Hi, I'd like a police toy for children from three up: a tracked vehicle they push along the floor and then turn into a standing robot. On its back rides a small drone that comes off and shoots two darts. It has to work with the die-cast cars we already sell (up to 75 x 33 x 28 mm, 25 to 40 g). Pushed over a car, it should pick it up off the floor, keep it in while the toy changes shape, and let it out again. A second car rides in the cockpit. Light and sound run on two AAA cells (3 V) and must also work with the drone in the child's hand.

As a vehicle it has to fit in 400 x 220 x 200 mm, and the robot should stand at least 250 mm tall. Keep it under 1.2 kg with cells and without cars. No press, pull or lift should take more than 15 N. Kids lean on things, so 50 N pressed down on the front of the vehicle or the top of the robot mustn't break or fold it. They'll also pick the whole toy up by the drone, so that has to hold at three times the toy's weight. Darts get 0.05 J at most. EN 71 applies: nothing that comes off may fit the small-parts cylinder, and the cells must sit behind something that needs a tool.

We'll make 60,000 a year. It sells for about 40 euros, so it should leave us at 11 or less, packed. We mould plastic toys and put them together by hand, with screwdrivers and a small hand press. The toolroom wants plain open-and-shut tools, with side slides on only a handful.

The designer's answer:

**What the child's hand has to lift**

The change of shape sets the main loads. I reckon that about 0.82 kg rises with the body. The rest stays on the floor in the feet. The robot must be 250 mm tall and the vehicle may be only 200 mm high, so the body has to climb at least 50 mm. The limit for the hand is 15 N.

**Lifting the body level**

The obvious layout tips the vehicle up on its tail. That would stand a caught car on end and turn the drone sideways. Instead the body rises level on two legs, each with a parallel link beside it. Each leg is 131.5 mm between pivots and swings 70 degrees, from 9 to 79 degrees above level. This lifts the body by 131.5 x (sin 78.7 - sin 8.7) = 109 mm. The track pods are the feet, and the rear wheels go up with the body. In the robot the hips stand between the pods' front and rear rollers, which are 175 mm apart.

**Springs instead of a motor**

In the vehicle the weight asks for 8.05 N x 0.130 m = 1.05 N m at the hips. Raising it takes 8.05 N x 0.109 m = 0.88 J. Done in one second through gears of 50% efficiency, that draws about 0.6 A from two small cells. A motor and gearbox would also eat into the 11 euros, so the child lifts.

Two torsion springs of 1.6 mm wire help. Each gives about 4.1 N mm per degree. Wound by 105 degrees they give 0.86 N m together, and 0.29 N m in the robot, where the weight needs only 0.2. The hand lifts about 2 N, and the robot stands against its stops. A free fall releases about 0.18 J instead of 0.88.

Springs of the same stiffness, wound far enough to raise the body alone, would still push with about 0.5 N m at the top. Folding the robot would then take some 12 N before friction, which leaves little of the 15 N.

**One lock for two shapes**

An acetal wheel on the hip shaft has one notch for each shape. A sprung slider brings a bolt up into the notch from below. Under 50 N on the robot it holds about 1.2 N m, or 57 N on the bolt at 21 mm radius. The worst case comes from the vehicle's hinged nose, which rests on the pods 27 mm ahead of its pivots. A push of 50 N on its front edge, 68 mm ahead of them, lifts the body with 50 x (68 - 27) / 27 = 76 N. That puts about 10 N m on the hips and 460 N on the bolt, or 27 MPa on the side of the notch.

The bolt's flanks taper by 10 degrees, so it slides out under load but is not pushed out by it. It stands 2 mm deep in the notch. The drone's middle button moves 4.1 mm, and the rest of that stroke takes up play between drone and roof.

The shaft is an 8 mm aluminium hexagon. It ties both legs to the wheel, and with 5 N m going to each leg it sees about 52 MPa in torsion. Press fits keep wheel and legs in time, because a loose wheel would run ahead of the legs and miss the bolt in the vehicle.

**Links that must not buckle**

The worst push lands over the heel rollers, 58 mm behind the robot's hips. It puts (50 x 58 + 50 x 26) / 17.4 / 2 = 121 N of compression into each link. Over one foot alone, a single link takes all 241 N. Its section is 4.8 mm thick and 11 mm wide, with a recess in both faces. In glass-filled nylon at about 6,000 MPa it buckles near 220 N, so that push would fold the robot. Without the recesses it would hold about 350 N. With them, unfilled nylon at 1,500 MPa would go at about 55 N.

**Catching a car off the floor**

The car runs up a floating lip onto a level floor 4.4 mm above the ground. The lip hangs on a living hinge 0.4 mm thick, so the scoop is polypropylene. The throat is 41.6 mm wide for a 33 mm car. A flap falls behind the car, and a ramp at the rear lets it out.

A free-rolling car can run ahead of the toy. The lightest needs about 1.5 mJ to climb and lift the flap, so the toy must be pushed at roughly 0.35 m/s.

The cockpit's tub is 82 mm long and 37 mm wide between its rails, under a canopy that opens by 110 degrees.

**Everything electrical sits in the drone**

Light and sound must work off the vehicle. Contacts in the roof would add parts and wear, so the board, three LEDs, speaker, two keys and cells are all in the drone. No wire crosses a joint. Leads end in plugs and are long enough for the belly and wings to lie beside the open shell. The cells' lid has a screw that stays on it.

The drone goes on forward and down. A toe slips under a loop at the roof's front, and a sprung hook clicks in behind. A rib under the roof carries the hook's pull to the two rear screws.

**Darts**

Each launch spring works over 9.7 mm at 0.28 N/mm and holds 4 N when loaded, which gives 0.026 J. A dart is 93 mm long with a 4.8 mm tip radius. The small-parts cylinder is 57 mm deep at most.

**Materials and tools for 60,000 a year**

Injection moulding suits this volume and our trade. Shells are ABS, in walls of mostly 1.3 to 2 mm with draft, split so that most tools simply open and shut. The frame, nose, scoop and two body halves have holes across the draw.

Rollers, latch and triggers are acetal, which runs well without grease. Wheels and darts are polypropylene, and windows and light bars clear copolyester. Rollers, links, wheels, wheel covers and side windows each serve both sides from one tool. The hip shaft is sawn from drawn bar and the cell contacts are stamped. Screws, pins, cells, speaker, LEDs, keys and plugs are bought.

**Joints that move by hand**

The hips turn on 16 mm journals with 0.3 mm of play, and the ankles on 5 mm steel pins. The arms need only to hold their pose, so a wave washer presses each shoulder with 25 N. Wheels run on moulded stubs and rollers on 3 mm pins.

**Putting it together**

1. Build the pods and legs.
2. Join cockpit and frame, put in the latch with its hip springs slack, and press the shaft through the wheel. Turn the shaft until the bolt clicks and keeps the springs wound.
3. Close the two body halves round this group and the jail, then add nose, limbs, wheels and roof.
4. Build the drone separately and dock it.

The shells close with screws and can be reopened. The side windows, the drone's canopy and its thumb slide are cemented. The user opens only the cell lid.

**Check against the brief**

- Vehicle size: met, 358 x 197 x 180 mm within 400 x 220 x 200.
- Robot height: met, 289 mm with the drone docked.
- Mass: met by estimate. I expect 0.91 kg; a heavier sum of the pieces, from which the 0.82 kg above comes, gives 1.04 kg, against 1.2.
- Cars: the floor passage fits. Catching at low speed, keeping the car in through the change of shape, letting it out, and tilting a car into the cockpit, are to be tested.
- 15 N: missed in one case. On the floor I expect 5 to 8 N at the drone's middle button, but up to 25 N with the toy hanging from the drone, because the loaded bolt rubs. May it stay so, as a steeper bolt could slip under load and the toy can be set down first? Other forces are to be tested.
- 50 N on the robot: missed on paper when it lands over one foot, as the link buckles. The links must lose their recesses and then be tested. The bolt has margin on paper.
- 50 N on the vehicle's front: to be tested, and the weakest spot. At the nose's front edge it puts 460 N on the hip lock, eight times its load in the robot, and about 17 MPa into the roots of the two pegs, which are 7 mm thick. At a corner of that edge one peg takes most of the load, close to 30 MPa, so the test must push there too. Even with the push at the middle, pegs of 5.5 mm would see 17 x (7 / 5.5)^3 = 35 MPa, close to what ABS stands, and a peg that snaps off could choke a child.
- Lifting by the drone at three times the weight: to be tested. I estimate that the dock holds four.
- Darts: met by calculation, 0.026 J of the 0.05 allowed.
- Small parts and cell lid: darts and lid are too long for the cylinder, and the lid needs a screwdriver. The cemented pieces would fit it, so their joints must survive the pull test. The full EN 71 test is still to be done.
- Light and sound off the vehicle: met in layout, as all they need sits in the drone. The chip and its circuit are still to be worked out and tested.
- Tools: met, five pieces with cross holes.
- 11 euros: not costed. Pieces, labour, tools and packing must be added up before release. The hand lift, the single circuit and the shared tools serve it.

One danger remains, and with it a firm stand is missed: the robot stands on free rollers, so it rolls when pushed, and a child who leans on it can fall. Each leg must press a rubber foot to the floor as it swings upright; its way through the pod, its grip, and what it adds to the lift and the cost, are to be worked out.

**Not yet in the model that follows**

- Rubber feet: no release without them.
- Links without recesses: the same.
- The chip and its circuit: the same.
- The stiff button in the air: unchanged, and no bar to release if you accept it.

design.py (build123d, millimetres) builds the pieces and their assembly, and ends with product, the parts list, where each made piece names the folder of its shop programs. Its other words: bodies: what moves as one, the first standing still; joins: how the copies of a body hold; joints: a tree, each at 0 in the pose drawn; stops: copies that meet at the end of a range; loops: pins that close a linkage; followers: pushed along until they touch; rolls: how it runs on the floor; springs: their two ends; cables: drawn only; order: each copy with the way it comes from, and how far; show: about six seconds of the product at work; along: threaded on before the wire is fixed; limbs: a latch, tab or flap that bends as part of its piece; carries: the load of its use; yearly: how many are made in a year; spec: the ratings, loads, sizes and flows of such a product; drives: what moves each axis; tools: tool points with their payload. Part 1 of 4:

FILE: design.py
"""Transforming police tank robot, a hand-worked toy with a dart drone on its roof.

x runs across (plus is the vehicle's left), y from the toes to the rear, z up.
Side outlines are (y, z), plan outlines (x, y), cross sections (x, z); a third number rounds that corner.
A bracket of three numbers on its own is a circle: centre and diameter.
"""
from functools import cache
from math import acos, atan2, cos, degrees, dist, hypot, pi, radians, sin, tan

from build123d import *


# ---- Mouldings and screws
WALL, THIN_WALL = 1.8, 1.5
DRAFT = 1
RIB_DRAFT, SOCKET_DRAFT = 0.6, 0.55
PLAY = 0.3  # on the diameter of a moulded bearing
SEAT = 0.1  # on the diameter of the seat of a trapped pin or a cemented peg
SCREW_D, PILOT, CLEAR = 2.6, 2.1, 2.9  # tapping screw for plastics
BOSS, WELL = 5.6, 5.6
SPIGOT_D, SPIGOT_H, SPIGOT_PLAY = 5.2, 1.5, 0.25  # they locate one half on the other
WASHER_HEAD = 8
STUD = 6  # pivots of the links and the nose
LEAD_IN = (0.4, 0.4)  # on the ends of studs and axles
BLEND = 2  # on the edges of faceted shells

# ---- Axes
ANKLE = (102, 77)
HIP = (232, 97)
RISE = 70
CRANK = (14.5, -16.5)  # from each leg pivot to the link's pivot beside it
AXLE = (307, 38.5)
SHOULDER, ARM_SWING = (178, 31), 90
NOSE_PIVOT, NOSE_DROP = (110, 62), 53
CANOPY_PIVOT, CANOPY_SWING = (116, 104.3), 110  # far enough to let a 1:64 car into the cockpit
RAMP_PIVOT, RAMP_SWING = (311, 8.7), 93  # lowered, it lies level with the jail's floor and ends just over the ground
FLAP_PIVOT, FLAP_SWING = (187, 46.5), 86  # it falls behind a car as soon as that stands on the level floor
LINK_FOOT = (ANKLE[0] + CRANK[0], ANKLE[1] + CRANK[1])
LINK_TOP = (HIP[0] + CRANK[0], HIP[1] + CRANK[1])
LEG_LENGTH = dist(ANKLE, HIP)
LEG_SLOPE = degrees(atan2(HIP[1] - ANKLE[1], HIP[0] - ANKLE[0]))

# ---- Track pod
POD_IN, POD_SEAM, POD_OUT, POD_SPLAY = 60, 66, 84.2, 2  # the outer face starts at POD_OUT and widens to the rear
POD_HUBS = [(28, 22.5), (188, 22.5)]
TRACK = [(*POD_HUBS[0], 20.5), (*POD_HUBS[1], 20.5), (100, 63.5, 15.5)]
TREADS, GROOVE_W, GROOVE_H = 70, 1.3, 0.8
TOE = [(39, 53), (14, 48.5, 8), (6, 43.5, 8), (1, 31, 12), (1, 19, 12), (4, 8, 6), (11, 1.6, 6), (39, 1.6)]
TOE_OUT = 77
TOE_KNUCKLE = [(13, 49.6), (5, 44.4), (1.6, 35), (9, 33), (17, 42)]
TOE_POCKET = (7, 13, 25, 36)
HEEL = [(200, 30), (213, 22), (220, 13), (220, 4), (198, 3)]
FIN = [(52, 56), (53, 70, 15), (60, 83.2, 12), (70, 89.2, 8), (77, 90.02), (87, 90.02), (89, 73)]  # the nose's peg rides on it
FIN_T = 3.6
BUTTRESS = [(71, 64), (71.5, 87.5), (81, 87.5), (81.5, 69)]
BUTTRESS_OUT = 83
LUG_D = 23
LEG_NOTCH = (89.2, 135, 60)
POD_SCREWS = [(19, 20), (78, 38), (142, 32), (190, 30)]
POD_WINDOWS = [[(26, 8), (63, 8), (63, 24), (48, 24), (48, 35), (26, 28)], [(70, 22), (94, 22), (94, 8), (153, 8), (153, 25), (135, 25), (135, 42), (109, 42), (109, 40), (85, 40), (85, 31), (70, 31)]]  # behind the cover
POD_RIBS = [[ANKLE, LINK_FOOT], [ANKLE, POD_SCREWS[1]], [LINK_FOOT, POD_SCREWS[2]], [LINK_FOOT, (108, 18)], [LINK_FOOT, (88, 55)]]
POD_JOINT = 75  # where the bosses of the two halves meet
ROLLERS = [(10.5, 7), (186, 7)]
ROLLER_D, ROLLER_W, ROLLER_X = 14, 6, 69
ROLLER_PIN, ANKLE_PIN = (3, 12), (5, 24)  # ISO 2338 pins, trapped between blind seats

# ---- Pod cover
COVER_T, PANEL_T, COVER_MARGIN = 1.3, 4.4, 2
COVER_PANEL = [(31, 34), (100, 67, 3), (112, 44), (186, 35), (186, 9), (152, 13), (92, 22), (60, 19), (31, 9)]
COVER_HUB_D, COVER_RING_D, COVER_HUB_SLOT = 27, 19, (13, 1.6, 45)  # the slot's length, width and angle
COVER_DIMPLES = [(100, 60.5, 2.6), (135, 38, 2.6)]
COVER_WINDOWS = [
    [(35, 40.6), (37, 39), (81, 60.5), (83, 64)],
    [(118.5, 65.6), (122.5, 63.8), (122, 56)],
    [(128, 57, 1.5), (135, 55.5, 1.5), (135.8, 59, 1.5), (128.8, 60.5, 1.5)],
    [(126, 50.6, 1.5), (133, 49.1, 1.5), (133.8, 52.6, 1.5), (126.8, 54.1, 1.5)],
    [(141.5, 56), (139, 45), (173, 39), (177, 41.3)],
]
COVER_VENTS = [[(157, 16), (159, 19), (171, 19), (174, 13.5)]]
COVER_SLITS = [[(67, 16.4), (67, 17.6), (92, 19.6), (92, 16.8)]]
COVER_SCREWS = [(56, 32), (100, 48), (168, 27)]
COVER_BOSS = 5

# ---- Leg and parallel link
LEG_SEAM, BARREL_HALF, LEG_HALF = 74.2, 7.8, 11
ANKLE_D, HIP_D = 24, 34
LEG = [(103, 89), (143, 99.3), (184, 116, 20), (232, 114), (232, 80), (184, 88, 30), (126, 67.5), (103, 65)]
LEG_CHEEK = [(115, 91.2), (143, 98.4), (184, 115, 20), (232, 113), (232, 81), (184, 89, 30), (126, 68.5), (119, 74)]
LADDER_FROM, LADDER_STEPS, LADDER_PITCH, LADDER_HALF, LADDER_DEPTH = 107, 5, 5.8, 5.4, 1.8
LEG_SCREWS = [(133, 82), (186, 102)]
JOURNAL_D, JOURNAL_END, HEX_AF, SHAFT_END = 16, 42, 8, 62
HEX_GRIP = 0.08  # across the flats: the sockets grip the hip shaft, and keep the latch wheel in time with the legs
FIN_R, GUSSET_T = 11, 2.6  # the gussets round the hip journal
SHAFT_THREAD, SHAFT_DRILL = (3, 10), (2.5, 12)  # diameter and depth
STOP_R, STOP_D, STOP_POST = 26, 7, 16  # the lug that ends the legs' swing
STOP = (HIP[0] - STOP_R, HIP[1])
LEG_RIB, POST_WEBS = [ANKLE, *LEG_SCREWS, STOP], (55, 90, 125)  # the webs cross in the stop post at these angles
LEG_RIMS = [[(184, 113.6), (220, 112.7)], [(184, 89.4), (220, 83.8)]]  # the walls are thicker where the webs meet them
LINK_IN, LINK_T, LINK_W, LINK_EYE, FOOT_EYE_T = 54.8, 4.8, 11, 13, 2.4

# ---- Lower body
FLANK, FLANK_IN = 49, 47
SILL = [(75, 72), (180, 100.4)]  # the line on which the cockpit sits
BODY = [(79, 48), (75, 53), *SILL, (186, 121), (306, 121), (316, 112), (316, 15), (323, 9), (323, 2.6), (300, 2.6), (292, 5), (232, 5), (205, 17), (166, 17), (138, 48)]
BELLY_WALL = [(76.2, 71.8), (76.2, 53.5), (79.6, 49.2), (222.8, 49.2), (222.8, 56)]
BELLY_TIE, DEEP_RIB = [(200, 49.2), (200, 56.6)], 2  # it ties the belly wall to the screw well over it
STRIP = [(268, 117.7), (310.2, 117.7), (310.2, 119.8), (268, 119.8)]
BEAD, BEAD_X = [(295.2, 118.6), (295.4, 115), (296.2, 115), (305, 117.7), (305, 118.6)], 23  # the ramp's barbs ride under its long slope and click in ahead of it
JAMB_X, SILL_REACH = 37, 10
BULGE = [(205, 24), (228, 15), (290, 15), (290, 52), (268, 72), (246, 72)]
BULGE_RAILS = [[(222, 23), (247, 59)], [(229, 21), (251, 53)]]
FLANK_RING = (188, 78, 40)
CHEST_SLOT = (79, 82, 56, 70)
SIDE_WINDOW, WINDOW_T = [(0, 3.5, 2), (7, 9, 4), (43, 4.3, 1)], 1.3  # half of its outline, along its own axis
WINDOW_AT, WINDOW_SLOPE, WINDOW_BARS = (119.5, 70), 17, (13, 22)
WINDOW_PEGS, WINDOW_PEG_D = (10, 34), 2.9
OUTRIGGER = (248, 267, 20, 57)
OUTRIGGER_OUT = 82.4
BODY_SCREWS = [(88, 66), (200, 60), (274, 98), (302, 74)]
BODY_PILOT = 9
POST_D, POST_RIBS = 10, [(238.8, 89.3), (251, 117), (268, 93)]  # the link's post and the ends of its ribs
ROOF_SCREWS, ROOF_SEAT, ROOF_PILOT = [(49.5, 208.5), (44, 278)], 122, 8
FRAME_Z, FRAME_TENONS = 66, [(122, 142), (207, 217), (280, 295)]
FRAME_BEAMS, BEAM_TOP, RAIL_TOP = (212, 288), 80, 75
FRAME_WINDOWS = [(6, 38, 138, 207, 5), (21, 38, 216, 284, 5), (5, 13, 242, 265, 3), (2, 13, 274, 285, 3), (3, 20, 123, 135, 4)]
FRAME_WEB, WEB_X = [(211, 80), (217, 80), (224, 105), (240, 105), (247, 80), (263, 80), (267, 90), (273, 90), (277, 80), (289, 80)], (15.2, 18)  # the two webs that carry the latch
SHAFT_HOLE = 9.7  # in the webs; it clears the hexagon's corners, and holds the shaft in line until the legs are on
FRAME_SCREWS = [(-28, 132), (28, 132), (0, 188)]
JAIL_Z, JAIL_TENONS = 8, [(238, 262), (272, 288)]
JAIL_SCREWS = [(232, 9.5), (295, 9.5)]  # they tie both flanks to the jail's floor
JAIL_GUSSETS, GUSSET_TOP = (232, 250, 280, 295), 22
TENON_X = FLANK_IN - 0.2

# ---- Jail: it takes a 1:64 car of 75 x 33 x 28
GUIDE = [(39, 85), (39, 110), (23.5, 160), (23.5, 304)]
GUIDE_TOP = [(85, 9), (96, 24), (162, 27), (180, 47.7), (196, 47.7), (216, 27), (298, 27), (303, 10.5), (303, 0), (305, 0)]  # behind its tip
GUIDE_T, PRONG_Z = 2.2, 5.5
GUIDE_FLANGE = [(39, 94), (46, 110), (46, 134), (43, 180), (43, 300)]
FLANGE_WINDOWS = [(29, 39, 164, 181, 4), (29, 38, 187, 204, 4), (29, 38, 210, 225, 4), (27, 39, 236, 247, 3), (27, 39, 253, 277, 3), (27, 39, 283, 291, 3)]
THROAT, THROAT_TOP = [(23.5, 157), (20.8, 167)], 18  # it steers a car onto the lip, and its rear end is the flap's stop
FLOOR_Z, FLOOR_RISE, JAIL_END = 4.4, 265, 309.3  # the floor is low and level, and rises to the ramp only behind a caught car
LIP_TIP, LIP_HALF, LIP_LAND, LIP_SWING = (166, 0.3), 19.8, 0.5, 10  # the lip floats on the ground
LIP_HINGE, LIP_HINGE_T = (198, 200), 0.4  # a living hinge
FLAP_LENGTH, FLAP_HALF, FLAP_T, FLAP_LEAN, FLAP_PIN = 34, 22.2, 1.6, 6, 3
RAMP_HALF, RAMP_TOP, RAMP_T, RAMP_PIN, RAMP_HORN_X = 36.5, 114, 2, 5.4, 18
RAMP_KERB, RAMP_BARS = (22.4, 23.8), range(-24, 25, 12)
RAMP_RIB, RAMP_RIB_H, RAMP_RIB_END = (33.4, 36.3), 5.4, 90
TONGUE_X, TONGUE_BEND = (25, 33), 5  # outside the car's track
TONGUE = [(310, 114), (297, 114.2), (294, 115.9), (293, 115.9), (289, 113.5), (289, 112.9), (310, 112.4)]

# ---- Mode latch
LATCH_D, LATCH_W, NOTCH_H, NOTCH_PLAY, HUB_D, HUB_HALF = 44, 8.6, 3.5, 0.3, 14.6, 15.2
LATCH_SECTOR = (93, 289)  # the wheel's rim reaches from one angle to the other
LATCH_STROKE, OVERTRAVEL = 4, 0.6  # the middle button meets its stop in the drone before the slider does
BOLT_T, BOLT_HALF, BOLT_TAPER = 5, 8, 10  # the taper eases the bolt out under load, and is too slight for the load to push it out
BOLT_H = 2  # its depth in the notch; the rest of the stroke takes up the drone's play in its dock and the give of roof and slider
SLIDER_T = 3.6
SLIDER_BACK, SLIDER_FOOT, SLIDER_TOP = (255, 264), 67, 131.2
SLIDER_SPINE, SLIDER_KNEE = 268, 20  # above the frame's trough its back reaches to here, and its knee has this radius
SPRING_FLOOR = 52
SLIDER_NECK, SLIDER_SHELF, LEDGE_HALF = [(239, 119), (249, 115.4), (255, 108)], [(SLIDER_SPINE, 112), (252, 120.4), (250, 120.6), (245, 125.5)], 4.5
PUSH = LATCH_STROKE + 0.1  # the middle button's stroke
MODE_BUTTON, MODE_FLANGE_Z = (-5.3, 5.3, 236.2, 247.8), 126.9

# ---- Hip springs
# Together they give 0.86 N m in the vehicle and 0.29 N m in the robot, against 1.05 and 0.2 N m of weight:
# the body is light to lift, comes down gently, and stands against the legs' stops with the bolt unloaded.
HIP_WIRE, HIP_COIL_D, HIP_COIL_PITCH, HIP_COIL_X = 1.6, 19.5, 1.7, 13  # the coil starts at HIP_COIL_X and runs inward
HIP_WRAP, HIP_WIND = 1560, 105  # degrees of coil, and how far it is wound up in the vehicle
HIP_LEGS, HIP_SEAT_Y = (42, 17), 270  # the long leg lies on a rib of the frame, the short one behind a peg of the latch wheel
HIP_LEAD = HIP_COIL_PITCH / (pi * HIP_COIL_D)
SPRING_PEG_D, SPRING_PEG_REACH, SPRING_PEG_OUT = 6, 13, 8.5

# ---- Cockpit and canopy
# rows: y, half width of the top, its height, half width at the shoulder, its height
COCKPIT = [(74, 39, 80, 43, 77), (83, 42, 90.5, 48.4, 84), (118, 43, 100.5, 48.4, 93), (146, 48, 110.2, 55, 103), (177, 48, 120.9, 55, 115)]
TUB = (-37.5, 37.5, 123, 205)
TUB_FLOOR, TUB_T, TUB_RAIL = 78, 1.3, (18.5, 19.7)
BONNET_RIBS = [(26, 39, v, v + 1.8) for v in range(8, 30, 3)]
PANEL_SCREW, PANEL_PEG, PANEL_SEAT, PANEL_BOSS = (21.9, 110.2), (0, 94), 94, 6.8
BONNET_PANEL = [(15, 88), (22.5, 110), (22.5, 112.5)]
HINGE_X, HINGE_OUT, CANOPY_PIN = 19, 25.5, 3
CANOPY_SLOPE = 0.42
CANOPY_SECTION = [(18, 0), (36, -1.2), (38.3, 1), (42.5, 1), (46, -3), (46.4, -9)]
CANOPY_PLAN = [(18.3, 116), (18.3, 122), (41, 123), (47, 131), (47, 171), (43, 174), (38.3, 173), (37, 162), (18, 156)]
CANOPY_T, CANOPY_ROD = 1.6, 4.2
CANOPY_ROOT, CANOPY_ROOT_T = [(18.2, 1), (18.2, 7.2), (29, 7.8), (29, 13), (15, 27)], 3.2  # it is thicker where it meets its stops
CANOPY_BAND, CANOPY_WEB = (32, 34), (14.5, 17.5, 3, 16)

# ---- Nose
NOSE_HALF = 46
NOSE = [(42.3, 67.5), (42.6, 78.5, 4), (48, 84, 6), (78, 99.8, 6), (92, 100.8)]
NOSE_RAIL = [(40.2, 68.5), (40.5, 80, 4), (46.5, 86, 6), (79, 102.8, 6), (101, 108.6)]
NOSE_HORN = [*NOSE[:4], (100, 106.8)]
NOSE_SECTIONS = [(0, NOSE), (21, NOSE), (30, NOSE_HORN), (36.5, NOSE_HORN), (38.5, NOSE_RAIL), (NOSE_HALF + 1, NOSE_RAIL)]
NOSE_SIDE = [(41.2, 69), (48, 69), (58, 81), (74, 93.5), (81.4, 93.5), (81.4, 102.2), (79, 101.6), (47, 84.6), (41.3, 79)]
NOSE_SHOULDER, SHOULDER_OUT = [(80, 102.6), (101, 108.2)], 56
PEG, PEG_D, PEG_OUT = (83, 93.5), 7, 68
PEG_ROOT = [(45, 93.5), (55, 93.5), (55, 96.6), (46.6, 102.4), (45, 102.4)]  # it carries the peg in under the shoulder
NOSE_BEAM, NOSE_BEAM_T = [(0, 92.3), (48, 92.3), (48, 100), (45, 102.2), (38.5, 102.2), (36.5, 99.8), (30, 99.8), (21, 99.2), (0, 99.2)], 2  # from peg to peg
CHEEK_X, CHEEK_T, BUSH_L = 49.4, 2.4, 3
CHEEK = [(89, 92), (103.3, 60), (106, 56), (111, 55), (115.5, 57.5), (117, 62), (116.5, 64.5), (103, 96), (101.2, 101.5), (101, 104.9), (88, 101.4)]
WINCH = [(37.5, 67.5), (37.8, 86.5, 9), (56, 88), (58, 67.5)]
WINCH_HALF, WINCH_TURNS = 11, 12
WINCH_CORE = [(39.8, 60), (40.1, 84.2, 7), (52, 85), (53, 60)]
WINCH_CHEEK = [(37, 64), (35.8, 68), (36.1, 84), (41, 89), (58, 90.5), (60, 88), (46, 76), (43, 64)]
NOSE_TABS, NOSE_TAB = (-25, 0, 25), [(7.5, 8.2), (9.5, 12.6)]  # on the front slope
NOSE_PLATE, NOSE_SEAM = (-36, 36, 13.2, 33), (20, 35.5, 1.8, 3)
HORN_RECESS = [(28.5, 8), (35.8, 8), (35.8, 16), (31, 13.5)]
WINCH_VENTS, WINCH_VENT_Z = (12, 13.6, 15.2), 77  # they run out at the top

# ---- Arm
ARM = [(57, 14), (56, 46), (61, 50), (108, 51.5), (147, 57), (183, 52), (193, 45), (200, 35), (200, 27), (194, 16), (183, 9), (150, 10), (102, 4)]
ARM_IN, ARM_OUT = 49.4, 54.2
ARM_PLATE = [(118, 44), (146, 50), (166, 40), (166, 22), (112, 14), (104, 28)]
ARM_ROOT, ARM_ROOT_T, ARM_RING_D = 134, 4.4, 17  # behind this line it lies against the flank, and is solid
ARM_SPARS, SPAR_T = [[(57, 20), (159, 20)], [(57, 30), (150, 30)], [(57, 40), (141, 40)]], 2
ARM_JOURNAL, JOURNAL_FLATS, ARM_STOP_R, ARM_STOP_D = 8, 6.2, 13, 5
CAP_D, CAP_T, CAP_X, WAVE_H = 18, 3.4, 43, 0.8  # the wave washer is squeezed between cap and flank

# ---- Rear wheel
WHEEL_D, WHEEL_IN, WHEEL_W, WHEEL_BLOCKS, DISH_D, SPOKES = 77, 66, 25, 24, 54, 6
STUB_ROOT, STUB_D, STUB_FROM, STUB_TO = 18, 9, 72, 92.3
WHEEL_COVER = [(-62, -15), (-38, -23, 10), (-8, -19), (30, -16, 5), (34, -11, 5), (34, 11, 5), (30, 16, 5), (-8, 19), (-38, 23, 10), (-62, 15)]  # about the axle
WHEEL_COVER_RIM, WHEEL_COVER_TOP, WHEEL_DISC_D, WHEEL_RING_D = 92, 97, 44, 26
WHEEL_COVER_SLOT = (24, 29, -6, 6)
COVER_SCREW_U, COVER_SCREW_X = -48, 88
THRUST_D = 12.4  # the cover's boss, on which the wheel's hub runs

# ---- Roof
ARMOUR = [(130, 40), (130, 95.2), (181, 122), (298, 122), (312, 107), (313.2, 40)]
ARMOUR_OUT, ARMOUR_FRONT, ARMOUR_IN, ARMOUR_BEVEL = 90.3, 143, 56.2, (9.7, 7.6)
ARMOUR_RIM = [(130, 95), (142, 91), (180, 75), (239, 74), (258, 96), (330, 96)]
ARMOUR_T = 1.6
ARMOUR_PANEL = (60, 79, 20, 54)  # on the front slope
ARMOUR_LOUVRES = [(63.5, 75.5, v, v + 5) for v in range(24, 50, 7)]
ARMOUR_VENTS = [(61, 72, y, y + 10) for y in range(233, 278, 22)]
ARMOUR_TAB = (53.4, 58, 29, 33)  # it lies in a notch of the cockpit
RAMP_GAP_Y, HORN_GAP_Y = 285, 274
DECK, DECK_Z, RIDGE_Z, DECK_LIP = (-60, 60, 174, 298), 129, 130.2, 125.4
DECK_RAIL, DOCK_PAD = (22.5, 26.5, 192, 272), (28, 34, 228, 232)
ROOF_LAMPS = [(11.2, 17.2, 169.5, 176, 2.4), (16.6, 23.2, 168, 176, 2.8)]
RIDGE = [(15, 193), (15, 250), (10, 256), (10, 272)]
BROW, BROW_Z = [(22.5, 172), (51, 176), (51, 194), (22.5, 191)], 133
BROW_RECESS, BROW_TEETH = (25.5, 48), range(29, 45, 5)
BROW_HOLLOW = [(25.5, 179.5), (48, 182), (48, 190.5), (25.5, 188)]
LOOP = [(8, 157), (12, 161), (12, 179)]
LOOP_HOLE = (-7, 7, 163.9, 176)
HORN = [(36, 256), (47, 264), (53, 272), (53, 299), (47, 305), (36, 305)]
GRILLE_Y, GRILLE_D = 212, 17
GRILLE = [(-w, w, GRILLE_Y + v - 0.8, GRILLE_Y + v + 0.8) for v, w in ((-5.4, 5), (-1.8, 7.5), (1.8, 7.5), (5.4, 5))]
DOCK_WINDOW = (-7, 7, 253.7, 268.3)
DOCK_SLOT = (28.5, 34.5, 252, 272)
ROOF_BEAM = [(HORN[0][0] + 1, HORN_GAP_Y - 1), ROOF_SCREWS[1]]  # it takes the pull of the drone's catch to the two rear screws
ROOF_RIBS, RIB_Z = [(7.2, 9, 233, ROOF_BEAM[0][1]), (8, 54, 249.4, 251.2)], 122.4
BUTTON_FENCE, HOOK_BAR, HOOK_Z = (-8, 8, 232.9, 234.7), (-8, 8, 249.4, 254.7), 126  # one guides the mode button, the drone's catch hooks under the other

# ---- Drone
DOCK_Z, TRAY_Z, WING_Z, SEAM_Z, SPINE_Z = BROW_Z, 139, 147.5, 159.5, 174
FUSELAGE = [(13.9, 166.5, 131), (21.6, 205, 131), (21.6, 279, 131), (13.6, 167.5, 151), (9.5, 168, 155.5), (20.8, 205, 163), (12, 213, SPINE_Z), (20.8, 278, 163), (12, 275, SPINE_Z)]
NOSE_END = 205  # where the belly begins
HULL = (-20.9, 20.9, NOSE_END, 278.2)
SPINE_RIB, SPINE_RIB_Z = (13, 18.4, 222, 270), 171.4
TAIL = [(19.2, 150), (19, 163.5), (14.5, 168, 2), (11.5, 168.3), (7, 173.2, 9)]
TAIL_START, TAIL_END = 268, 359
TAIL_UNDER = [(19.2, 169), (18.8, 153), (15, WING_Z)]
BARREL_X = 32
BARREL = [(206.6, 4), (207, 9.5), (208.5, 11.3), (212, 11.3), (212.4, 10.5), (213.4, 10.5), (213.8, 11.8), (217, 11.8), (218, 10.8), (259, 10.8), (262.5, 8), (263.2, 1)]  # y, radius
BORE = [(205, 5.1), (209, 5.1), (209.4, 8.8), (219.6, 8.8), (220, 3.7), (221.4, 3.7), (221.8, 8.8), (236.6, 8.8), (237, 2.2), (238.6, 2.2), (239, 8.8), (258, 8.8), (260.3, 6.5), (260.5, 3.8)]
BREECH = [(36, 218), (47, 222), (51.2, 227), (51.2, 256), (46, 262), (36, 262)]
BREECH_TOP = [(39, 225, 171), (42, 227, 171.5), (42, 255, 171.5), (39, 258, 171), (50.9, 228, 164), (50.9, 255, 164)]
BARREL_RIBS, BARREL_RIB_Z = [(22.5, 27, 226, 246, 1.5), (30, 34, 219, 224), (24, 31, 228.6, 231.4)], 171.2
BARREL_NUBS, BARREL_NUB_Z = [(24.7, 236, 3), (24.7, 249, 4)], 172.2
WEB, WEB_TOP = (14, 30, 214, 260), 168
FIRE_BUTTON, FIRE_TOP = (42.4, 48.8, 229, 251), 173
FIRE_PIVOT, FIRE_SWING, FIRE_PIN, FIRE_HUB = (254.4, SEAM_Z), 6, 3, 4  # each firing button is a lever on a trapped pin
FIRE_BEARINGS = [(37.6, 39.5), (45.7, 47.9)]
FIRE_SEAT, FIRE_LEG, FIRE_LUG = 158.5, (229.5, 233.1, 153.8, SEAM_Z), (226.6, 230, 156.5, SEAM_Z)  # the leg and the lug meet its stops
SEAR, SEAR_HALF = [(229.8, 154.1), (229.8, 155.85), (231.3, 157.15), (231.9, 157.15), (232.3, 154.1)], 2.6  # its holding face is square to the lever
DART_TIP, DART_D, DART_SHANK, DART_NECK = 142, 9.6, 7, 4.4
DART_COLLAR, DART_NECK_L, DART_CORES = (232.1, 235), 5.1, range(3, 60, 12)  # pushed home, the collar is 2 past the sear
DART_BEAD = (7.5, 10)
PLUNGER_D, PLUNGER_HEAD, PLUNGER_FLANGE, PLUNGER_STROKE = 4.1, 9, 248.3, 9.7
DRONE_CANOPY = [(7, 175, 150), (10.6, 207.5, 150), (6.8, 175.3, 161), (5.5, 181, 167), (7.5, 204, 173.2), (10.1, 207, 171.3)]
DRONE_CANOPY_PEGS, DRONE_PEG_D = [(0, 184), (0, 197)], 2.9
FRONT_BUTTON = [(4, 216, 2), (10, 230, 2), (7, 237, 2)]
MIDDLE_BUTTON = [(6.5, 238.8, 2), (9.5, 242, 2), (9.5, 248, 2), (6.5, 251.2, 2)]
REAR_BUTTON = [(9, 253, 1.4), (10, 260, 2), (5.5, 272, 2)]
BUTTON_TOP, FLANGE_Z, SLIDE_Z = 178.5, 170.6, SPINE_Z + SEAT
ROD_Y, ROD_D, ROD_TOP_D = 244.5, 3.4, 4.9  # the rod's shoulder lands on the belly's floor
BUTTON_POST_X, BUTTON_POST_D = 8.2, 3  # the front button lands on two posts
CATCH_STEM, CATCH_KEY, CATCH_STROKE = (254, 260), (257, 265), 5
CATCH_RAIL, CATCH_BACK, CATCH_SPRING_Z = (5, 252.6), 312, 168.2  # a rail under the spine and a skid on the cell box keep it level
WING = [(11, 164.5), (21, 182), (30, 183), (65, 230), (81, 248), (81, 279), (42, 256), (38, 277)]
WING_RIM, WING_STEP = 142, 231
DOCK_SLOPE = 50  # the drone goes on forward and down, so that its toe slips under the roof's loop
TOE_Z, TOE_TAB = 125.6, [(160.9, 121.4), (160.9, 120.6), (167.8, 120.6), (168.1, 138)]  # below TOE_Z the tab slopes out to its toe
WING_TRAY = [(70, 150), (70, 214.5), (52.3, 227.2), (25.2, 190.6), (23, 190.6), (23, 206), (15, 206), (15, 226)]
UNDER_TRAY = [(75, 145), (75, 213), (51.9, 229.7), (24.8, 193.2), (24.8, 207.8), (16.8, 207.8), (16.8, 227.8)]
WING_TIP = [(249, WING_RIM), (268, 155.5, 5), (279.6, 156, 2.5), (280, WING_RIM)]
LIGHT_BAR, FLUTES = [(17, 180.4), (31, 180.5, 5), (60.5, 220.5, 3), (52.3, 226.6), (25.5, 190), (19.2, 189)], 7
BAR_SCREW, BAR_PEG = (49.4, 216.8), (29.1, 187.8)
LENS_HALF, LENS_TOP, LENS_Y, LENS_BACK, LAMP_Z = 10, 152.5, 168, 171, 143
LENS_RING, LENS_EYE = (12.6, 9.4), 5.6
SIDE_LAMP = (10.5, 184.5)
NOSE_LAMP = 177
DRONE_SCREWS = [(x, y) for x in (-21, 21) for y in (226, 253)]
CELL_BOX = (-11, 11, 288, 339)  # for two AAA cells (IEC R03)
CELL_X, CELL_Z, CELL_D, CELL_L, CELL_ROOF, CELL_RIBS = 5.4, 154.5, 10.3, 44.3, 163, (302, 328)
FINGER_NOTCH, CONTACT_LIP = (13.6, 5, 19), (9.2, 0.9, 2)  # beside each cell's plus end, and over the contacts' edges: x, and two distances from the end wall
LID, LID_T, LID_SCREW, TAIL_SCREW = (-13.8, 13.8, 280, 351), 1.6, (-6, 346), (6, 345)
LID_SINK, LID_CUP, LID_SLIDE, LID_SCREW_L = 2.4, 9, 3, 14
RETAINER_D, RETAINER_T = 5, 0.4
CONTACT_T, CONTACT_HALF, CONTACT_SPAN, CONTACT_CORNER = 0.3, 4.6, (-5, 8.3), 0.5  # about the cell's axis
DOME_D, DOME_H = 1.2, 1.1  # it reaches the lowest plus cap of IEC R03 past the lips, or centres the spring for the minus end
TAB_W, TAB_KNEE, TAB_R, TAB_RUN, TAB_EYE = 3, CELL_ROOF + 1.6 - CELL_Z, 0.3, 4.2, (1.2, 1.3)  # the eye's diameter and its distance from the tip
BOARD = [(14, 199), (17.5, 205), (17.5, 251)]
BOARD_Z, BOARD_T, BOARD_HOLE = 160, 1.2, 7.2
BOARD_SCREWS, BOARD_SCREW_HOLE, BOARD_PILOT_Z = [(-14.2, 237), (14.2, 237)], 2.7, 168.8
KEYS, KEY_H, KEY_TRAVEL, KEY_PUSH = [(0, 227), (8.8, ROD_Y)], 5, 1.5, 1.1  # 6 x 6 dome switches; each button stops on the housing before its key bottoms
SUPPLY_SOCKET = (-13, 244.75)  # the middle of its pins, under the board
LOAD_SOCKETS = [(x, 205.25) for x in (10.5, 3.5, -3.5, -10.5)]  # left lamp, nose lamp, speaker, right lamp
PH_PITCH, PH_HALF, PH_BODY, PH_H, PH_PLUG = 2, 2.95, (-1.35, 6.25), 4.8, (1.4, 8.25)  # JST PH, two ways, side entry
SPEAKER_D, SPEAKER_H = 20, 4

# Coil springs: wire, outside diameter, active coils, free length, fitted length
SPRINGS = {
    "latch": (0.5, 7.6, 7, 25, SLIDER_FOOT - SPRING_FLOOR),
    "launch": (0.5, 7, 8, 25, 10.7),
    "trigger": (0.35, 3.8, 7, 11, FIRE_SEAT - WING_Z - WALL),
    "button": (0.4, 6.4, 12, 33, 27.4),
    "catch": (0.4, 5.6, 9, 23, 14),
    "cell": (0.4, 4.2, 5, 9, 5),  # it bears within the smallest minus contact of IEC R03, 4.3 across
}

SIDE, TOP = Plane.YZ, Plane.XY
FRONT = Plane((0, 0, 0), x_dir=(-1, 0, 0), z_dir=(0, 1, 0))
POD_FACE = Plane((POD_OUT, 0, 0), x_dir=(sin(radians(POD_SPLAY)), cos(radians(POD_SPLAY)), 0), z_dir=(cos(radians(POD_SPLAY)), -sin(radians(POD_SPLAY)), 0))


# ---- Outlines
def rect(u0, u1, v0, v1, r=0):
    return [(u0, v0, r), (u1, v0, r), (u1, v1, r), (u0, v1, r)]


def flipped(points):
    return [(-p[0], *p[1:]) for p in reversed(points)]


def whole(half):
    """A symmetric outline from its right half."""
    return half + flipped(half)


def pair(outline):
    return outline, flipped(outline)


def paired(rects):
    return [outline for r in rects for outline in pair(rect(*r))]


def turned(point, centre, angle):
    u, v, a = point[0] - centre[0], point[1] - centre[1], radians(angle)
    return centre[0] + u * cos(a) - v * sin(a), centre[1] + u * sin(a) + v * cos(a)


def shifted(points, by, closed=False):
    """The line that runs alongside, so far to the left."""
    count, result = len(points), []
    for i, p in enumerate(points):
        before = points[i - 1] if i or closed else None
        after = points[(i + 1) % count] if i < count - 1 or closed else None
        ways = [atan2(b[1] - a[1], b[0] - a[0]) for a, b in ((before, p), (p, after)) if a and b]
        bend = atan2(sin(ways[-1] - ways[0]), cos(ways[-1] - ways[0]))
        reach, way = by / cos(bend / 2), ways[0] + bend / 2
        radius = max(p[2] - (by if bend > 0 else -by), 0.5) if len(p) > 2 and p[2] else 0
        result.append((p[0] - reach * sin(way), p[1] + reach * cos(way), radius))
    return result


def strip(path, width, left=0.5):
    """A band along a path, with that share of its width on the left."""
    return shifted(path, width * left) + shifted(path, width * (left - 1))[::-1]


def belt(circles):
    """The outline round circles (u, v, radius) that are listed anticlockwise."""
    normals = [atan2(b[1] - a[1], b[0] - a[0]) - acos((a[2] - b[2]) / dist(a[:2], b[:2])) for a, b in zip(circles, circles[1:] + circles[:1])]
    corners = []
    for (u, v, r), before, after in zip(circles, normals[-1:] + normals, normals):
        half = radians(degrees(after - before) % 360) / 2
        corners.append((u + r / cos(half) * cos(before + half), v + r / cos(half) * sin(before + half), r))
    return corners


def hexagon(centre, flats):
    return [turned((centre[0] + flats / 2 / cos(radians(30)), centre[1]), centre, a) for a in range(0, 360, 60)]


def height(line, y):
    """Where a straight line through two points stands at y."""
    (y0, z0, *_), (y1, z1, *_) = line
    return z0 + (z1 - z0) * (y - y0) / (y1 - y0)


def slope(line):
    """A sketch plane on a side line, facing up, with its origin at the line's start."""
    (y0, z0, *_), (y1, z1, *_) = line
    return Plane((0, y0, z0), x_dir=(1, 0, 0), z_dir=(0, z0 - z1, y1 - y0))


def leaning(x, z):
    """A plane along the vehicle through (x, z), which leans in by the draft as it rises."""
    return Plane((x, 0, z), z_dir=(1, 0, tan(radians(DRAFT))))


# ---- Features
def sketch(plane, outline, inset=0):
    with BuildSketch(plane) as drawn:
        if isinstance(outline, tuple):
            with Locations(outline[:2]):
                Circle(outline[2] / 2 - inset)
        else:
            area = sum(a[0] * b[1] - b[0] * a[1] for a, b in zip(outline, outline[1:] + outline[:1]))
            corners = shifted(outline if area > 0 else outline[::-1], inset, closed=True)
            Polygon(*[c[:2] for c in corners], align=None)
            for u, v, radius in corners:
                if radius:
                    fillet(drawn.vertices().sort_by_distance((u, v, 0))[0], radius)
    return drawn.sketch


def drafted(plane, start, end, outline, taper, inset):
    way = plane.z_dir * (1 if end > start else -1)
    solid = extrude(sketch(plane.offset(start), outline, inset), abs(end - start), dir=way, mode=Mode.PRIVATE).solid()
    sides = [f for f in solid.faces() if abs(f.normal_at().dot(way)) < 0.5]
    return solid.draft(sides, Plane(plane.offset(start).origin, z_dir=way), taper) if taper else solid


def pad(plane, start, end, *outlines, taper=DRAFT, inset=0, edge=None, mode=Mode.ADD):
    """Extrudes outlines from start to end, narrowing by the draft; edge = (height, width) bevels the far end."""
    knee = end - edge[0] * (1 if end > start else -1) if edge else end
    solids = []
    for outline in outlines:
        solid = drafted(plane, start, knee, outline, taper, inset)
        if edge:
            solid = solid.fuse(drafted(plane, knee, end, outline, degrees(atan2(edge[1], edge[0])), inset + abs(knee - start) * tan(radians(taper))))
        solids.append(solid)
    add(solids, mode=mode)


def pocket(plane, start, end, *outlines, **how):
    pad(plane, start, end, *outlines, mode=Mode.SUBTRACT, **how)


def holes(plane, start, end, diameter, *spots):
    pocket(plane, start, end, *[(*s, diameter) for s in spots], taper=0)


def bosses(plane, root, end, *spots, pilot=None):
    """Screw bosses, cored from their ends down to the wall."""
    pad(plane, root, end, *[(*s, BOSS + 2 * abs(end - root) * tan(radians(RIB_DRAFT))) for s in spots], taper=RIB_DRAFT)
    pocket(plane, end, root if pilot is None else pilot, *[(*s, PILOT + 0.06) for s in spots], taper=RIB_DRAFT)


def collars(plane, root, end, *spots):
    """Rings that locate the tips of the other half's bosses."""
    with BuildPart(mode=Mode.PRIVATE) as rings:
        pad(plane, root, end, *[(*s, BOSS + 3) for s in spots], taper=RIB_DRAFT)
        pocket(plane, end, root, *[(*s, BOSS + SPIGOT_PLAY) for s in spots], taper=RIB_DRAFT)
    add(rings.part)


def wells(plane, face, root, seat, end, *spots, hole=CLEAR):
    """Sunk seats for screw heads: a tube from the wall's inside (root) to end, hollow from the face to the seat."""
    mouth = WELL + 2 * abs(seat - face) * tan(radians(RIB_DRAFT))
    pad(plane, root, end, *[(*s, mouth + 3) for s in spots], taper=RIB_DRAFT)
    pocket(plane, face, seat, *[(*s, mouth) for s in spots], taper=RIB_DRAFT)
    holes(plane, seat, end, hole, *spots)


def hex_socket(centre, mouth, floor):
    """It takes the hip shaft: a press fit at its floor, drafted to a chamfered mouth."""
    way = 1 if floor > mouth else -1
    flats = HEX_AF - HEX_GRIP + 2 * abs(floor - mouth) * tan(radians(SOCKET_DRAFT))
    pocket(SIDE, mouth, floor, hexagon(centre, flats), taper=SOCKET_DRAFT)
    pocket(SIDE, mouth, mouth + way * 0.8, hexagon(centre, flats + 1.2), taper=45)


def arc_slot(centre, radius, start, sweep, stud):
    """A stud runs clear of its sides, and stops at its ends."""
    short = degrees((PLAY - 0.04) / radius)
    with BuildSketch(SIDE.offset(FLANK_IN)) as drawn:
        with BuildLine(mode=Mode.PRIVATE) as path:
            CenterArc(centre, radius, start + short, sweep - 2 * short)
        SlotArc(path.edge(), stud + 2 * PLAY)
    return drawn.sketch


def facets(points, inset=0, blend=0, mirrored=True, mode=Mode.ADD):
    """A faceted body through these corners, its edges blended; or, with an inset, the room inside its wall."""
    solid = ConvexPolyhedron(points + ([(-x, y, z) for x, y, z in points] if mirrored else []), mode=Mode.PRIVATE).solid()
    for face in solid.faces() if inset + blend else []:
        solid = solid.split(Plane(face).offset(-inset - blend), Keep.BOTTOM)
    add(solid.offset_3d(None, blend) if blend else solid, mode=mode)


def spun(profile, axis, mode=Mode.ADD):
    """Revolves a profile of (length, radius) points about an axis that lies along x or y."""
    plane = Plane(axis.position, x_dir=axis.direction, z_dir=(0, 0, 1))
    revolve(sketch(plane, [(profile[0][0], 0), *profile, (profile[-1][0], 0)]), axis, mode=mode)


def other_hand(left):
    with BuildPart() as piece:
        add(left)
        mirror(about=Plane.YZ, mode=Mode.REPLACE)
    return piece.part


# ---- Track pods
@cache
def tread():
    """The track's outline, with a groove between each two of its plates."""
    run = sketch(TOP, belt(TRACK)).face().outer_wire()
    half, points = GROOVE_W / 2 / run.length, []
    for k in range(TREADS):
        a, b = run.position_at((k + 0.5) / TREADS - half), run.position_at((k + 0.5) / TREADS + half)
        inward = Vector(a.Y - b.Y, b.X - a.X).normalized()
        inward *= 1 if inward.dot(Vector(TRACK[2][0], TRACK[0][1]) - a) > 0 else -1
        points += [(p.X, p.Y) for p in (a, (a + b) / 2 + inward * GROOVE_H, b)]
    return points


@cache
def make_left_pod_inner():
    floor = POD_IN + THIN_WALL
    with BuildPart() as piece:
        pad(SIDE, POD_SEAM, POD_IN + 1.5, tread())
        pad(SIDE, POD_IN + 1.5, POD_IN, belt(TRACK), inset=1.4, taper=30)
        pad(SIDE, POD_SEAM, POD_IN + 0.3, TOE, edge=(2.5, 2))
        pad(SIDE, POD_SEAM, POD_SEAM - FIN_T, FIN, edge=(0.8, 0.8))
        pad(SIDE, POD_SEAM, POD_IN + 0.3, (*ANKLE, LUG_D), edge=(1, 1))
        pocket(SIDE, POD_SEAM, floor, belt(TRACK), inset=WALL + 0.4)
        pocket(SIDE, POD_SEAM, floor + 0.6, TOE, inset=WALL + 0.8)
        pocket(SIDE, POD_SEAM, floor + 0.6, (*ANKLE, LUG_D), inset=WALL)
        pocket(SIDE, POD_SEAM, floor + 1.2, rect(ANKLE[0] + LUG_D / 2 - 0.5, *LEG_NOTCH[1:], ANKLE[1]))
        pad(SIDE, floor, floor + 1.1, rect(*TOE_POCKET), inset=-1.4, taper=20)
        pocket(SIDE, POD_IN - 1, POD_IN + 1, rect(*TOE_POCKET), taper=5)
        # seats of the ankle pin and the roller pins
        pad(SIDE, floor, POD_SEAM - 0.2, *[strip(rib, 2.2) for rib in POD_RIBS])
        pad(SIDE, floor, floor + 1.5, (*ANKLE, LUG_D - 3))
        pad(SIDE, floor, POD_SEAM, (*ANKLE, ANKLE_PIN[0] + 5.5))
        holes(SIDE, POD_SEAM, POD_IN + 1.6, ANKLE_PIN[0] + SEAT, ANKLE)
        pad(SIDE, floor, ROLLER_X - ROLLER_W / 2 - PLAY, *[(*r, ROLLER_PIN[0] + 2.8) for r in ROLLERS])
        holes(SIDE, ROLLER_X, ROLLER_X - ROLLER_PIN[1] / 2, ROLLER_PIN[0] + SEAT, *ROLLERS)
        wells(SIDE, POD_IN, floor, POD_JOINT - WALL, POD_JOINT, *POD_SCREWS)
        collars(SIDE, POD_JOINT, POD_JOINT + SPIGOT_H, *POD_SCREWS)
        # stud for the link
        pad(SIDE, POD_IN, LINK_IN + LINK_T - FOOT_EYE_T - 0.2, (*LINK_FOOT, STUD), taper=0, edge=LEAD_IN)
        pad(SIDE, floor, floor + 1.4, (*LINK_FOOT, 3.4 * STUD), taper=45)
        pad(SIDE, floor, POD_SEAM, (*LINK_FOOT, BOSS + 2))
        holes(SIDE, LINK_IN, POD_SEAM, PILOT, LINK_FOOT)
    return piece.part


@cache
def make_left_pod_outer():
    far, inside = POD_OUT + 10, POD_FACE.offset(-WALL)
    roller_side = ROLLER_X + ROLLER_W / 2 + PLAY
    with BuildPart() as piece:
        pad(SIDE, POD_SEAM, far, tread())
        pad(SIDE, POD_SEAM, far, (*ANKLE, LUG_D))
        split(bisect_by=POD_FACE, keep=Keep.BOTTOM)
        pad(SIDE, POD_SEAM, TOE_OUT, TOE, edge=(3, 2.5))
        pad(SIDE, POD_SEAM, TOE_OUT + 1.2, TOE_KNUCKLE, edge=(3, 2))
        pad(SIDE, POD_SEAM, POD_OUT + 2, HEEL, edge=(2, 2))
        with BuildPart(mode=Mode.PRIVATE) as buttress:
            pad(SIDE, POD_SEAM, BUTTRESS_OUT, BUTTRESS, edge=(1, 1))
            split(bisect_by=Plane((POD_SEAM + 3, 0, BUTTRESS[1][1]), z_dir=(0.35, 0, 1)), keep=Keep.BOTTOM)
        add(buttress.part)
        with BuildPart(mode=Mode.SUBTRACT):
            pad(SIDE, POD_SEAM, far, belt(TRACK), inset=WALL + 0.2)
            pad(SIDE, POD_SEAM, far, rect(*LEG_NOTCH, ANKLE[1] + LUG_D))
            split(bisect_by=inside, keep=Keep.BOTTOM)
        pocket(SIDE, POD_SEAM, TOE_OUT - WALL, TOE, inset=WALL + 0.8)
        pocket(SIDE, POD_SEAM, POD_OUT - 0.5, HEEL, inset=WALL + 0.4)
        with BuildPart(mode=Mode.SUBTRACT):
            pad(SIDE, POD_SEAM, BUTTRESS_OUT - WALL, rect(BUTTRESS[1][0] + WALL, BUTTRESS[2][0] - WALL, BUTTRESS[0][1] - 4, BUTTRESS[1][1] - WALL))
            split(bisect_by=Plane((POD_SEAM + 3, 0, BUTTRESS[1][1] - WALL), z_dir=(0.35, 0, 1)), keep=Keep.BOTTOM)
        pocket(SIDE, POD_SEAM, roller_side, *[(*r, ROLLER_D + 1.6) for r in ROLLERS])
        # the lug's rim and hub, and the bosses, all stand on the outer wall
        lug_end = LEG_SEAM + BARREL_HALF + PLAY
        with BuildPart():
            pad(SIDE, POD_OUT + 2.5, lug_end, (*ANKLE, LUG_D - 1.2))
            pocket(SIDE, lug_end, POD_OUT + 2.5, (*ANKLE, LUG_D - 4.8))
            pad(SIDE, POD_OUT + 2.5, lug_end, (*ANKLE, ANKLE_PIN[0] + 4.5))
        holes(SIDE, lug_end, POD_IN + 1.8 + ANKLE_PIN[1], ANKLE_PIN[0] + SEAT, ANKLE)
        for spot in POD_SCREWS:
            wall_x = inside.from_local_coords((spot[0], 0, 0)).X
            bosses(SIDE, wall_x + 0.3, POD_JOINT, spot, pilot=min(wall_x, POD_JOINT + 12))
        pad(SIDE, TOE_OUT - 1.5, roller_side, (*ROLLERS[0], ROLLER_PIN[0] + 2.4))
        pad(SIDE, inside.from_local_coords((ROLLERS[1][0], 0, 0)).X + 0.3, roller_side, (*ROLLERS[1], ROLLER_PIN[0] + 2.8), taper=RIB_DRAFT)
        holes(SIDE, roller_side, ROLLER_X + ROLLER_PIN[1] / 2 + 0.2, ROLLER_PIN[0] + SEAT, *ROLLERS)
        # sleeves for the cover's bosses
        pad(POD_FACE, -WALL, -COVER_BOSS, *[(*s, BOSS + 4.6) for s in COVER_SCREWS], taper=4)
        pocket(POD_FACE, 0, -COVER_BOSS, *[(*s, BOSS + 1) for s in COVER_SCREWS], taper=3)
        pocket(POD_FACE, 0, -WALL, *POD_WINDOWS, taper=5)
    return piece.part


@cache
def make_left_pod_cover():
    """Drawn flat on the pod's outer face."""
    with BuildPart() as piece:
        pad(SIDE, 0, COVER_T, belt(TRACK), inset=COVER_MARGIN, edge=(0.45, 0.45))
        pad(SIDE, COVER_T, PANEL_T, COVER_PANEL, inset=-1.5, taper=30)
        pad(SIDE, COVER_T, PANEL_T + 0.4, *[(*h, COVER_HUB_D + 3) for h in POD_HUBS], taper=25)
        pocket(SIDE, 0, PANEL_T - COVER_T, COVER_PANEL, inset=0.3, taper=15)
        pocket(SIDE, 0, PANEL_T - COVER_T + 0.2, *[(*h, COVER_HUB_D - 2) for h in POD_HUBS], taper=15)
        with BuildPart(mode=Mode.SUBTRACT):
            pad(SIDE, PANEL_T + 0.4, PANEL_T - 0.2, *[(*h, COVER_RING_D + 1.2) for h in POD_HUBS], taper=20)
            pocket(SIDE, PANEL_T - 0.2, PANEL_T + 0.4, *[(*h, COVER_RING_D - 1.2) for h in POD_HUBS], taper=20)
        length, width, angle = COVER_HUB_SLOT
        pocket(SIDE, PANEL_T + 0.4, PANEL_T - 0.1, *[[turned(p, (y, z), angle) for p in rect(y - length / 2, y + length / 2, z - width / 2, z + width / 2)] for y, z in POD_HUBS], taper=20)
        pocket(SIDE, PANEL_T, PANEL_T - 0.35, *COVER_DIMPLES, taper=20)
        pocket(SIDE, PANEL_T, 0, *COVER_WINDOWS, *COVER_VENTS, *COVER_SLITS, taper=0)
        bosses(SIDE, PANEL_T - COVER_T, 0.1 - COVER_BOSS, *COVER_SCREWS, pilot=PANEL_T - 0.9)
    return piece.part


def make_right_pod_inner():
    return other_hand(make_left_pod_inner())


def make_right_pod_outer():
    return other_hand(make_left_pod_outer())


def make_right_pod_cover():
    return other_hand(make_left_pod_cover())


def make_roller():
    with BuildPart() as piece:
        pad(TOP, 0, ROLLER_W / 2, (0, 0, ROLLER_D), taper=2, edge=(0.8, 0.8))
        with BuildPart(mode=Mode.SUBTRACT):
            pad(TOP, ROLLER_W / 2, 1.1, (0, 0, ROLLER_D - 3.8), taper=3)
            pocket(TOP, 1.1, ROLLER_W / 2, (0, 0, ROLLER_PIN[0] + 3.4), taper=3)
        mirror(about=TOP)
        Hole((ROLLER_PIN[0] + PLAY) / 2)
    return piece.part

# ---- Legs
def leg_shell(way):
    """One half of the left leg: way is 1 for the outer half and -1 for the inner."""
    level = lambda h: LEG_SEAM + way * h
    top = LEG[:2]
    ladder = [(LADDER_FROM, height(top, LADDER_FROM) + 2)]
    for k in range(LADDER_STEPS):
        y = LADDER_FROM + k * LADDER_PITCH
        ladder += [(y + 0.3, height(top, y) - 0.3), (y + LADDER_PITCH - 1.2, height(top, y + LADDER_PITCH) - LADDER_DEPTH)]
    end = LADDER_FROM + LADDER_STEPS * LADDER_PITCH
    ladder += [(end, height(top, end) + 2)]
    backing = strip([(y, height(top, y)) for y in (LADDER_FROM - 1, end + 1.5)], 5.6, left=0.4)
    webs = [strip([turned((STOP[0] + reach, STOP[1]), STOP, a) for reach in (-STOP_R, STOP_R)], GUSSET_T) for a in POST_WEBS]
    with BuildPart() as shell:
        pad(SIDE, LEG_SEAM, level(BARREL_HALF), LEG, (*ANKLE, ANKLE_D + 0.3), (*HIP, HIP_D + 0.3), edge=(0.8, 0.8))
        pad(SIDE, level(BARREL_HALF), level(LEG_HALF), LEG_CHEEK, (*HIP, HIP_D - 1.7), inset=0.2, taper=45)
        with BuildPart(mode=Mode.SUBTRACT):
            pad(SIDE, LEG_SEAM, level(BARREL_HALF - WALL), LEG, (*ANKLE, ANKLE_D), (*HIP, HIP_D), inset=WALL)
            pad(SIDE, level(BARREL_HALF - WALL), level(LEG_HALF - WALL), LEG_CHEEK, (*HIP, HIP_D - 1.7), inset=3.2, taper=10)
            pocket(SIDE, level(LEG_HALF), LEG_SEAM, backing, inset=-0.1, taper=RIB_DRAFT)
        pocket(SIDE, LEG_SEAM, level(LADDER_HALF), ladder)
        with BuildPart():
            pad(SIDE, level(LEG_HALF - 1), level(SPIGOT_H + 0.3 if way > 0 else 0.2), strip(LEG_RIB, 1.6), taper=RIB_DRAFT)
            pad(SIDE, level(LEG_HALF - 1), level(0.2), *webs, *[strip(rim, GUSSET_T) for rim in LEG_RIMS], taper=RIB_DRAFT)
            with BuildPart(mode=Mode.INTERSECT):
                pad(SIDE, LEG_SEAM, level(BARREL_HALF - 1), LEG, inset=0.9)
                pad(SIDE, level(BARREL_HALF - 1), level(LEG_HALF - 1), LEG_CHEEK, inset=2.6, taper=10)
        pad(SIDE, level(BARREL_HALF - WALL), LEG_SEAM, (*ANKLE, ANKLE_PIN[0] + 5.5))
        pocket(SIDE, LEG_SEAM, level(BARREL_HALF), (*ANKLE, ANKLE_PIN[0] + 0.35), taper=RIB_DRAFT)
    return shell.part


@cache
def make_left_leg_outer():
    floor, inside = LEG_SEAM - LEG_HALF + WALL, LEG_SEAM + LEG_HALF - WALL
    with BuildPart() as piece:
        add(leg_shell(1))
        # a hollow dowel enters the stop post, so that both halves take its load
        pad(SIDE, inside, LEG_SEAM, (*STOP, STOP_POST - 2))
        pad(SIDE, LEG_SEAM, LEG_SEAM - 4, (*STOP, STOP_POST - 4.6 - SPIGOT_PLAY), edge=LEAD_IN)
        pocket(SIDE, LEG_SEAM - 4, inside, (*STOP, STOP_POST - 8))
        bosses(SIDE, inside, LEG_SEAM, *LEG_SCREWS)
        # the well of the shaft's screw reaches across to the inner half
        pad(SIDE, inside, floor, (*HIP, 11.4))
        pocket(SIDE, LEG_SEAM + LEG_HALF, floor + WALL, (*HIP, 7.4))
        holes(SIDE, floor, floor + WALL, 3.4, HIP)
    return piece.part


@cache
def make_left_leg_inner():
    face, web = LEG_SEAM - LEG_HALF, strip([STOP, HIP], GUSSET_T)
    gussets = [strip([HIP, turned((HIP[0] + FIN_R, HIP[1]), HIP, a)], GUSSET_T) for a in (-120, -60, 0, 60, 120)]
    with BuildPart() as piece:
        add(leg_shell(-1))
        wells(SIDE, face, face + WALL, LEG_SEAM - WALL, LEG_SEAM, *LEG_SCREWS)
        collars(SIDE, LEG_SEAM, LEG_SEAM + SPIGOT_H, *LEG_SCREWS)
        # hip journal, with a socket for the hexagon shaft; its gussets bear on the flank
        pad(SIDE, face, JOURNAL_END, (*HIP, JOURNAL_D + 2 * (face - FLANK) * tan(radians(RIB_DRAFT))), taper=RIB_DRAFT, edge=(0.6, 0.6))
        pad(SIDE, face, FLANK + PLAY, *gussets)
        pad(SIDE, face + WALL, LEG_SEAM, (*HIP, JOURNAL_D - 1))
        # the stop stud stands on a post that webs tie to the journal
        pad(SIDE, face, FLANK + PLAY, (*STOP, STOP_POST), web)
        pad(SIDE, face + WALL, LEG_SEAM, (*STOP, STOP_POST), web)
        pad(SIDE, FLANK + PLAY, FLANK_IN, (*STOP, STOP_D), taper=0, edge=LEAD_IN)
        pocket(SIDE, LEG_SEAM, FLANK + PLAY + 3, (*STOP, STOP_POST - 4.6))
        pocket(SIDE, FLANK + PLAY + 3, FLANK_IN + WALL, (*STOP, STOP_D - 4))
        pocket(SIDE, LEG_SEAM, face + WALL, (*HIP, 11.3))
        hex_socket(HIP, JOURNAL_END, SHAFT_END)
        holes(SIDE, SHAFT_END, face + WALL, 3.4, HIP)
    return piece.part


def make_right_leg_outer():
    return other_hand(make_left_leg_outer())


def make_right_leg_inner():
    return other_hand(make_left_leg_inner())


def make_link():
    """It lies along x; the foot's screw head is sunk in its underside, clear of the arm. Glass-filled, it buckles only above 220 N."""
    ends, half = [(0, 0), (LEG_LENGTH, 0)], LINK_T / 2
    with BuildPart() as piece:
        pad(TOP, 0, half, *[(*e, LINK_EYE) for e in ends])
        pad(TOP, 0, half, rect(0, LEG_LENGTH, -LINK_W / 2, LINK_W / 2))
        pocket(TOP, half, 0.8, rect(LINK_EYE - 3, LEG_LENGTH - LINK_EYE + 3, 3.4 - LINK_W / 2, LINK_W / 2 - 3.4, 1.5), taper=3)
        mirror(about=TOP)
        pocket(TOP, -half, half - FOOT_EYE_T, (*ends[0], WASHER_HEAD + 0.8))
        holes(TOP, -half, half, STUD + PLAY, *ends)
    return piece.part


def make_hip_shaft():
    """Hexagon bar, tapped M3 at both ends."""
    with BuildPart() as piece:
        pad(SIDE, 0, SHAFT_END, hexagon((0, 0), HEX_AF), taper=0)
        with Locations(SIDE.offset(SHAFT_END)):
            Hole(SHAFT_DRILL[0] / 2, SHAFT_DRILL[1])
            Hole(SHAFT_THREAD[0] / 2, SHAFT_THREAD[1])
        mirror(about=SIDE)
    return piece.part


# ---- Mode latch
def tooth(play, foot, top):
    """The bolt's tapered end, about the hip's axis."""
    return whole([(BOLT_T / 2 + play - (z + LATCH_D / 2 + 0.6) * tan(radians(BOLT_TAPER)), z) for z in (foot, top)])


def spring_leg(along, aside=0):
    """A point so far along the hip spring's short leg and so far outside it, about the hip's axis."""
    return turned((HIP_COIL_D / 2 + aside, -along), (0, 0), 270 - HIP_WRAP)


def make_latch_wheel():
    """A sector with a notch for each mode, and a peg on each side for the hip springs. It is pressed on the hexagon shaft, between the frame's webs."""
    notch = tooth(NOTCH_PLAY, -LATCH_D / 2 - 2, NOTCH_H - LATCH_D / 2)
    notches = [[turned(p, (0, 0), a) for p in notch] for a in (0, -RISE)]
    first, last = LATCH_SECTOR
    gap = [(0, 0), *[turned((LATCH_D, 0), (0, 0), a) for a in (last, (first + last + 360) / 2, first)]]
    peg = spring_leg(SPRING_PEG_REACH, (HIP_WIRE + SPRING_PEG_D) / 2)
    with BuildPart() as piece:
        pad(SIDE, 0, LATCH_W / 2, (0, 0, LATCH_D))
        with BuildPart(mode=Mode.SUBTRACT):
            pad(SIDE, LATCH_W / 2, 1.6, (0, 0, LATCH_D - 5), taper=3)
            pocket(SIDE, 1.6, LATCH_W / 2, *notches, inset=-3.2, taper=3)
            pocket(SIDE, 1.6, LATCH_W / 2, gap, inset=-2.5, taper=3)
        pocket(SIDE, LATCH_W / 2, 0, gap, *notches, inset=-0.07)
        pad(SIDE, 0, HUB_HALF, (0, 0, HUB_D + 0.2), taper=RIB_DRAFT, edge=LEAD_IN)
        pad(SIDE, 1.6, SPRING_PEG_OUT, (*peg, SPRING_PEG_D + 0.08), taper=RIB_DRAFT, edge=LEAD_IN)
        pocket(SIDE, SPRING_PEG_OUT, 1.6, (*peg, SPRING_PEG_D - 3.6))
        hex_socket((0, 0), HUB_HALF, 0)
        mirror(about=SIDE)
    return piece.part


@cache
def make_left_hip_spring():
    """A torsion spring, wound up as in the vehicle. Its coil runs along z, and starts on the x axis."""
    with BuildPart() as piece:
        with BuildLine() as path:
            turns = Helix(HIP_COIL_PITCH, HIP_COIL_PITCH * HIP_WRAP / 360, HIP_COIL_D / 2)
            start, knee = (turns @ 0 - Vector(0, back, HIP_LEAD) for back in (HIP_LEGS[0], 2))
            Line(start, knee)
            TangentArc(knee, turns @ 0, tangent=(0, 1, 0))
            way = Vector((turns % 1).X, (turns % 1).Y).normalized()
            knee, end = (turns @ 1 + way * along + Vector(0, 0, HIP_LEAD) for along in (2, HIP_LEGS[1]))
            TangentArc(knee, turns @ 1, tangent=-way)
            Line(knee, end)
        with BuildSketch(Plane(start, z_dir=(0, 1, 0))):
            Circle(HIP_WIRE / 2)
        sweep(path=path.wire())
    return piece.part


def make_right_hip_spring():
    with BuildPart() as piece:
        add(make_left_hip_spring())
        mirror(about=TOP, mode=Mode.REPLACE)
    return piece.part
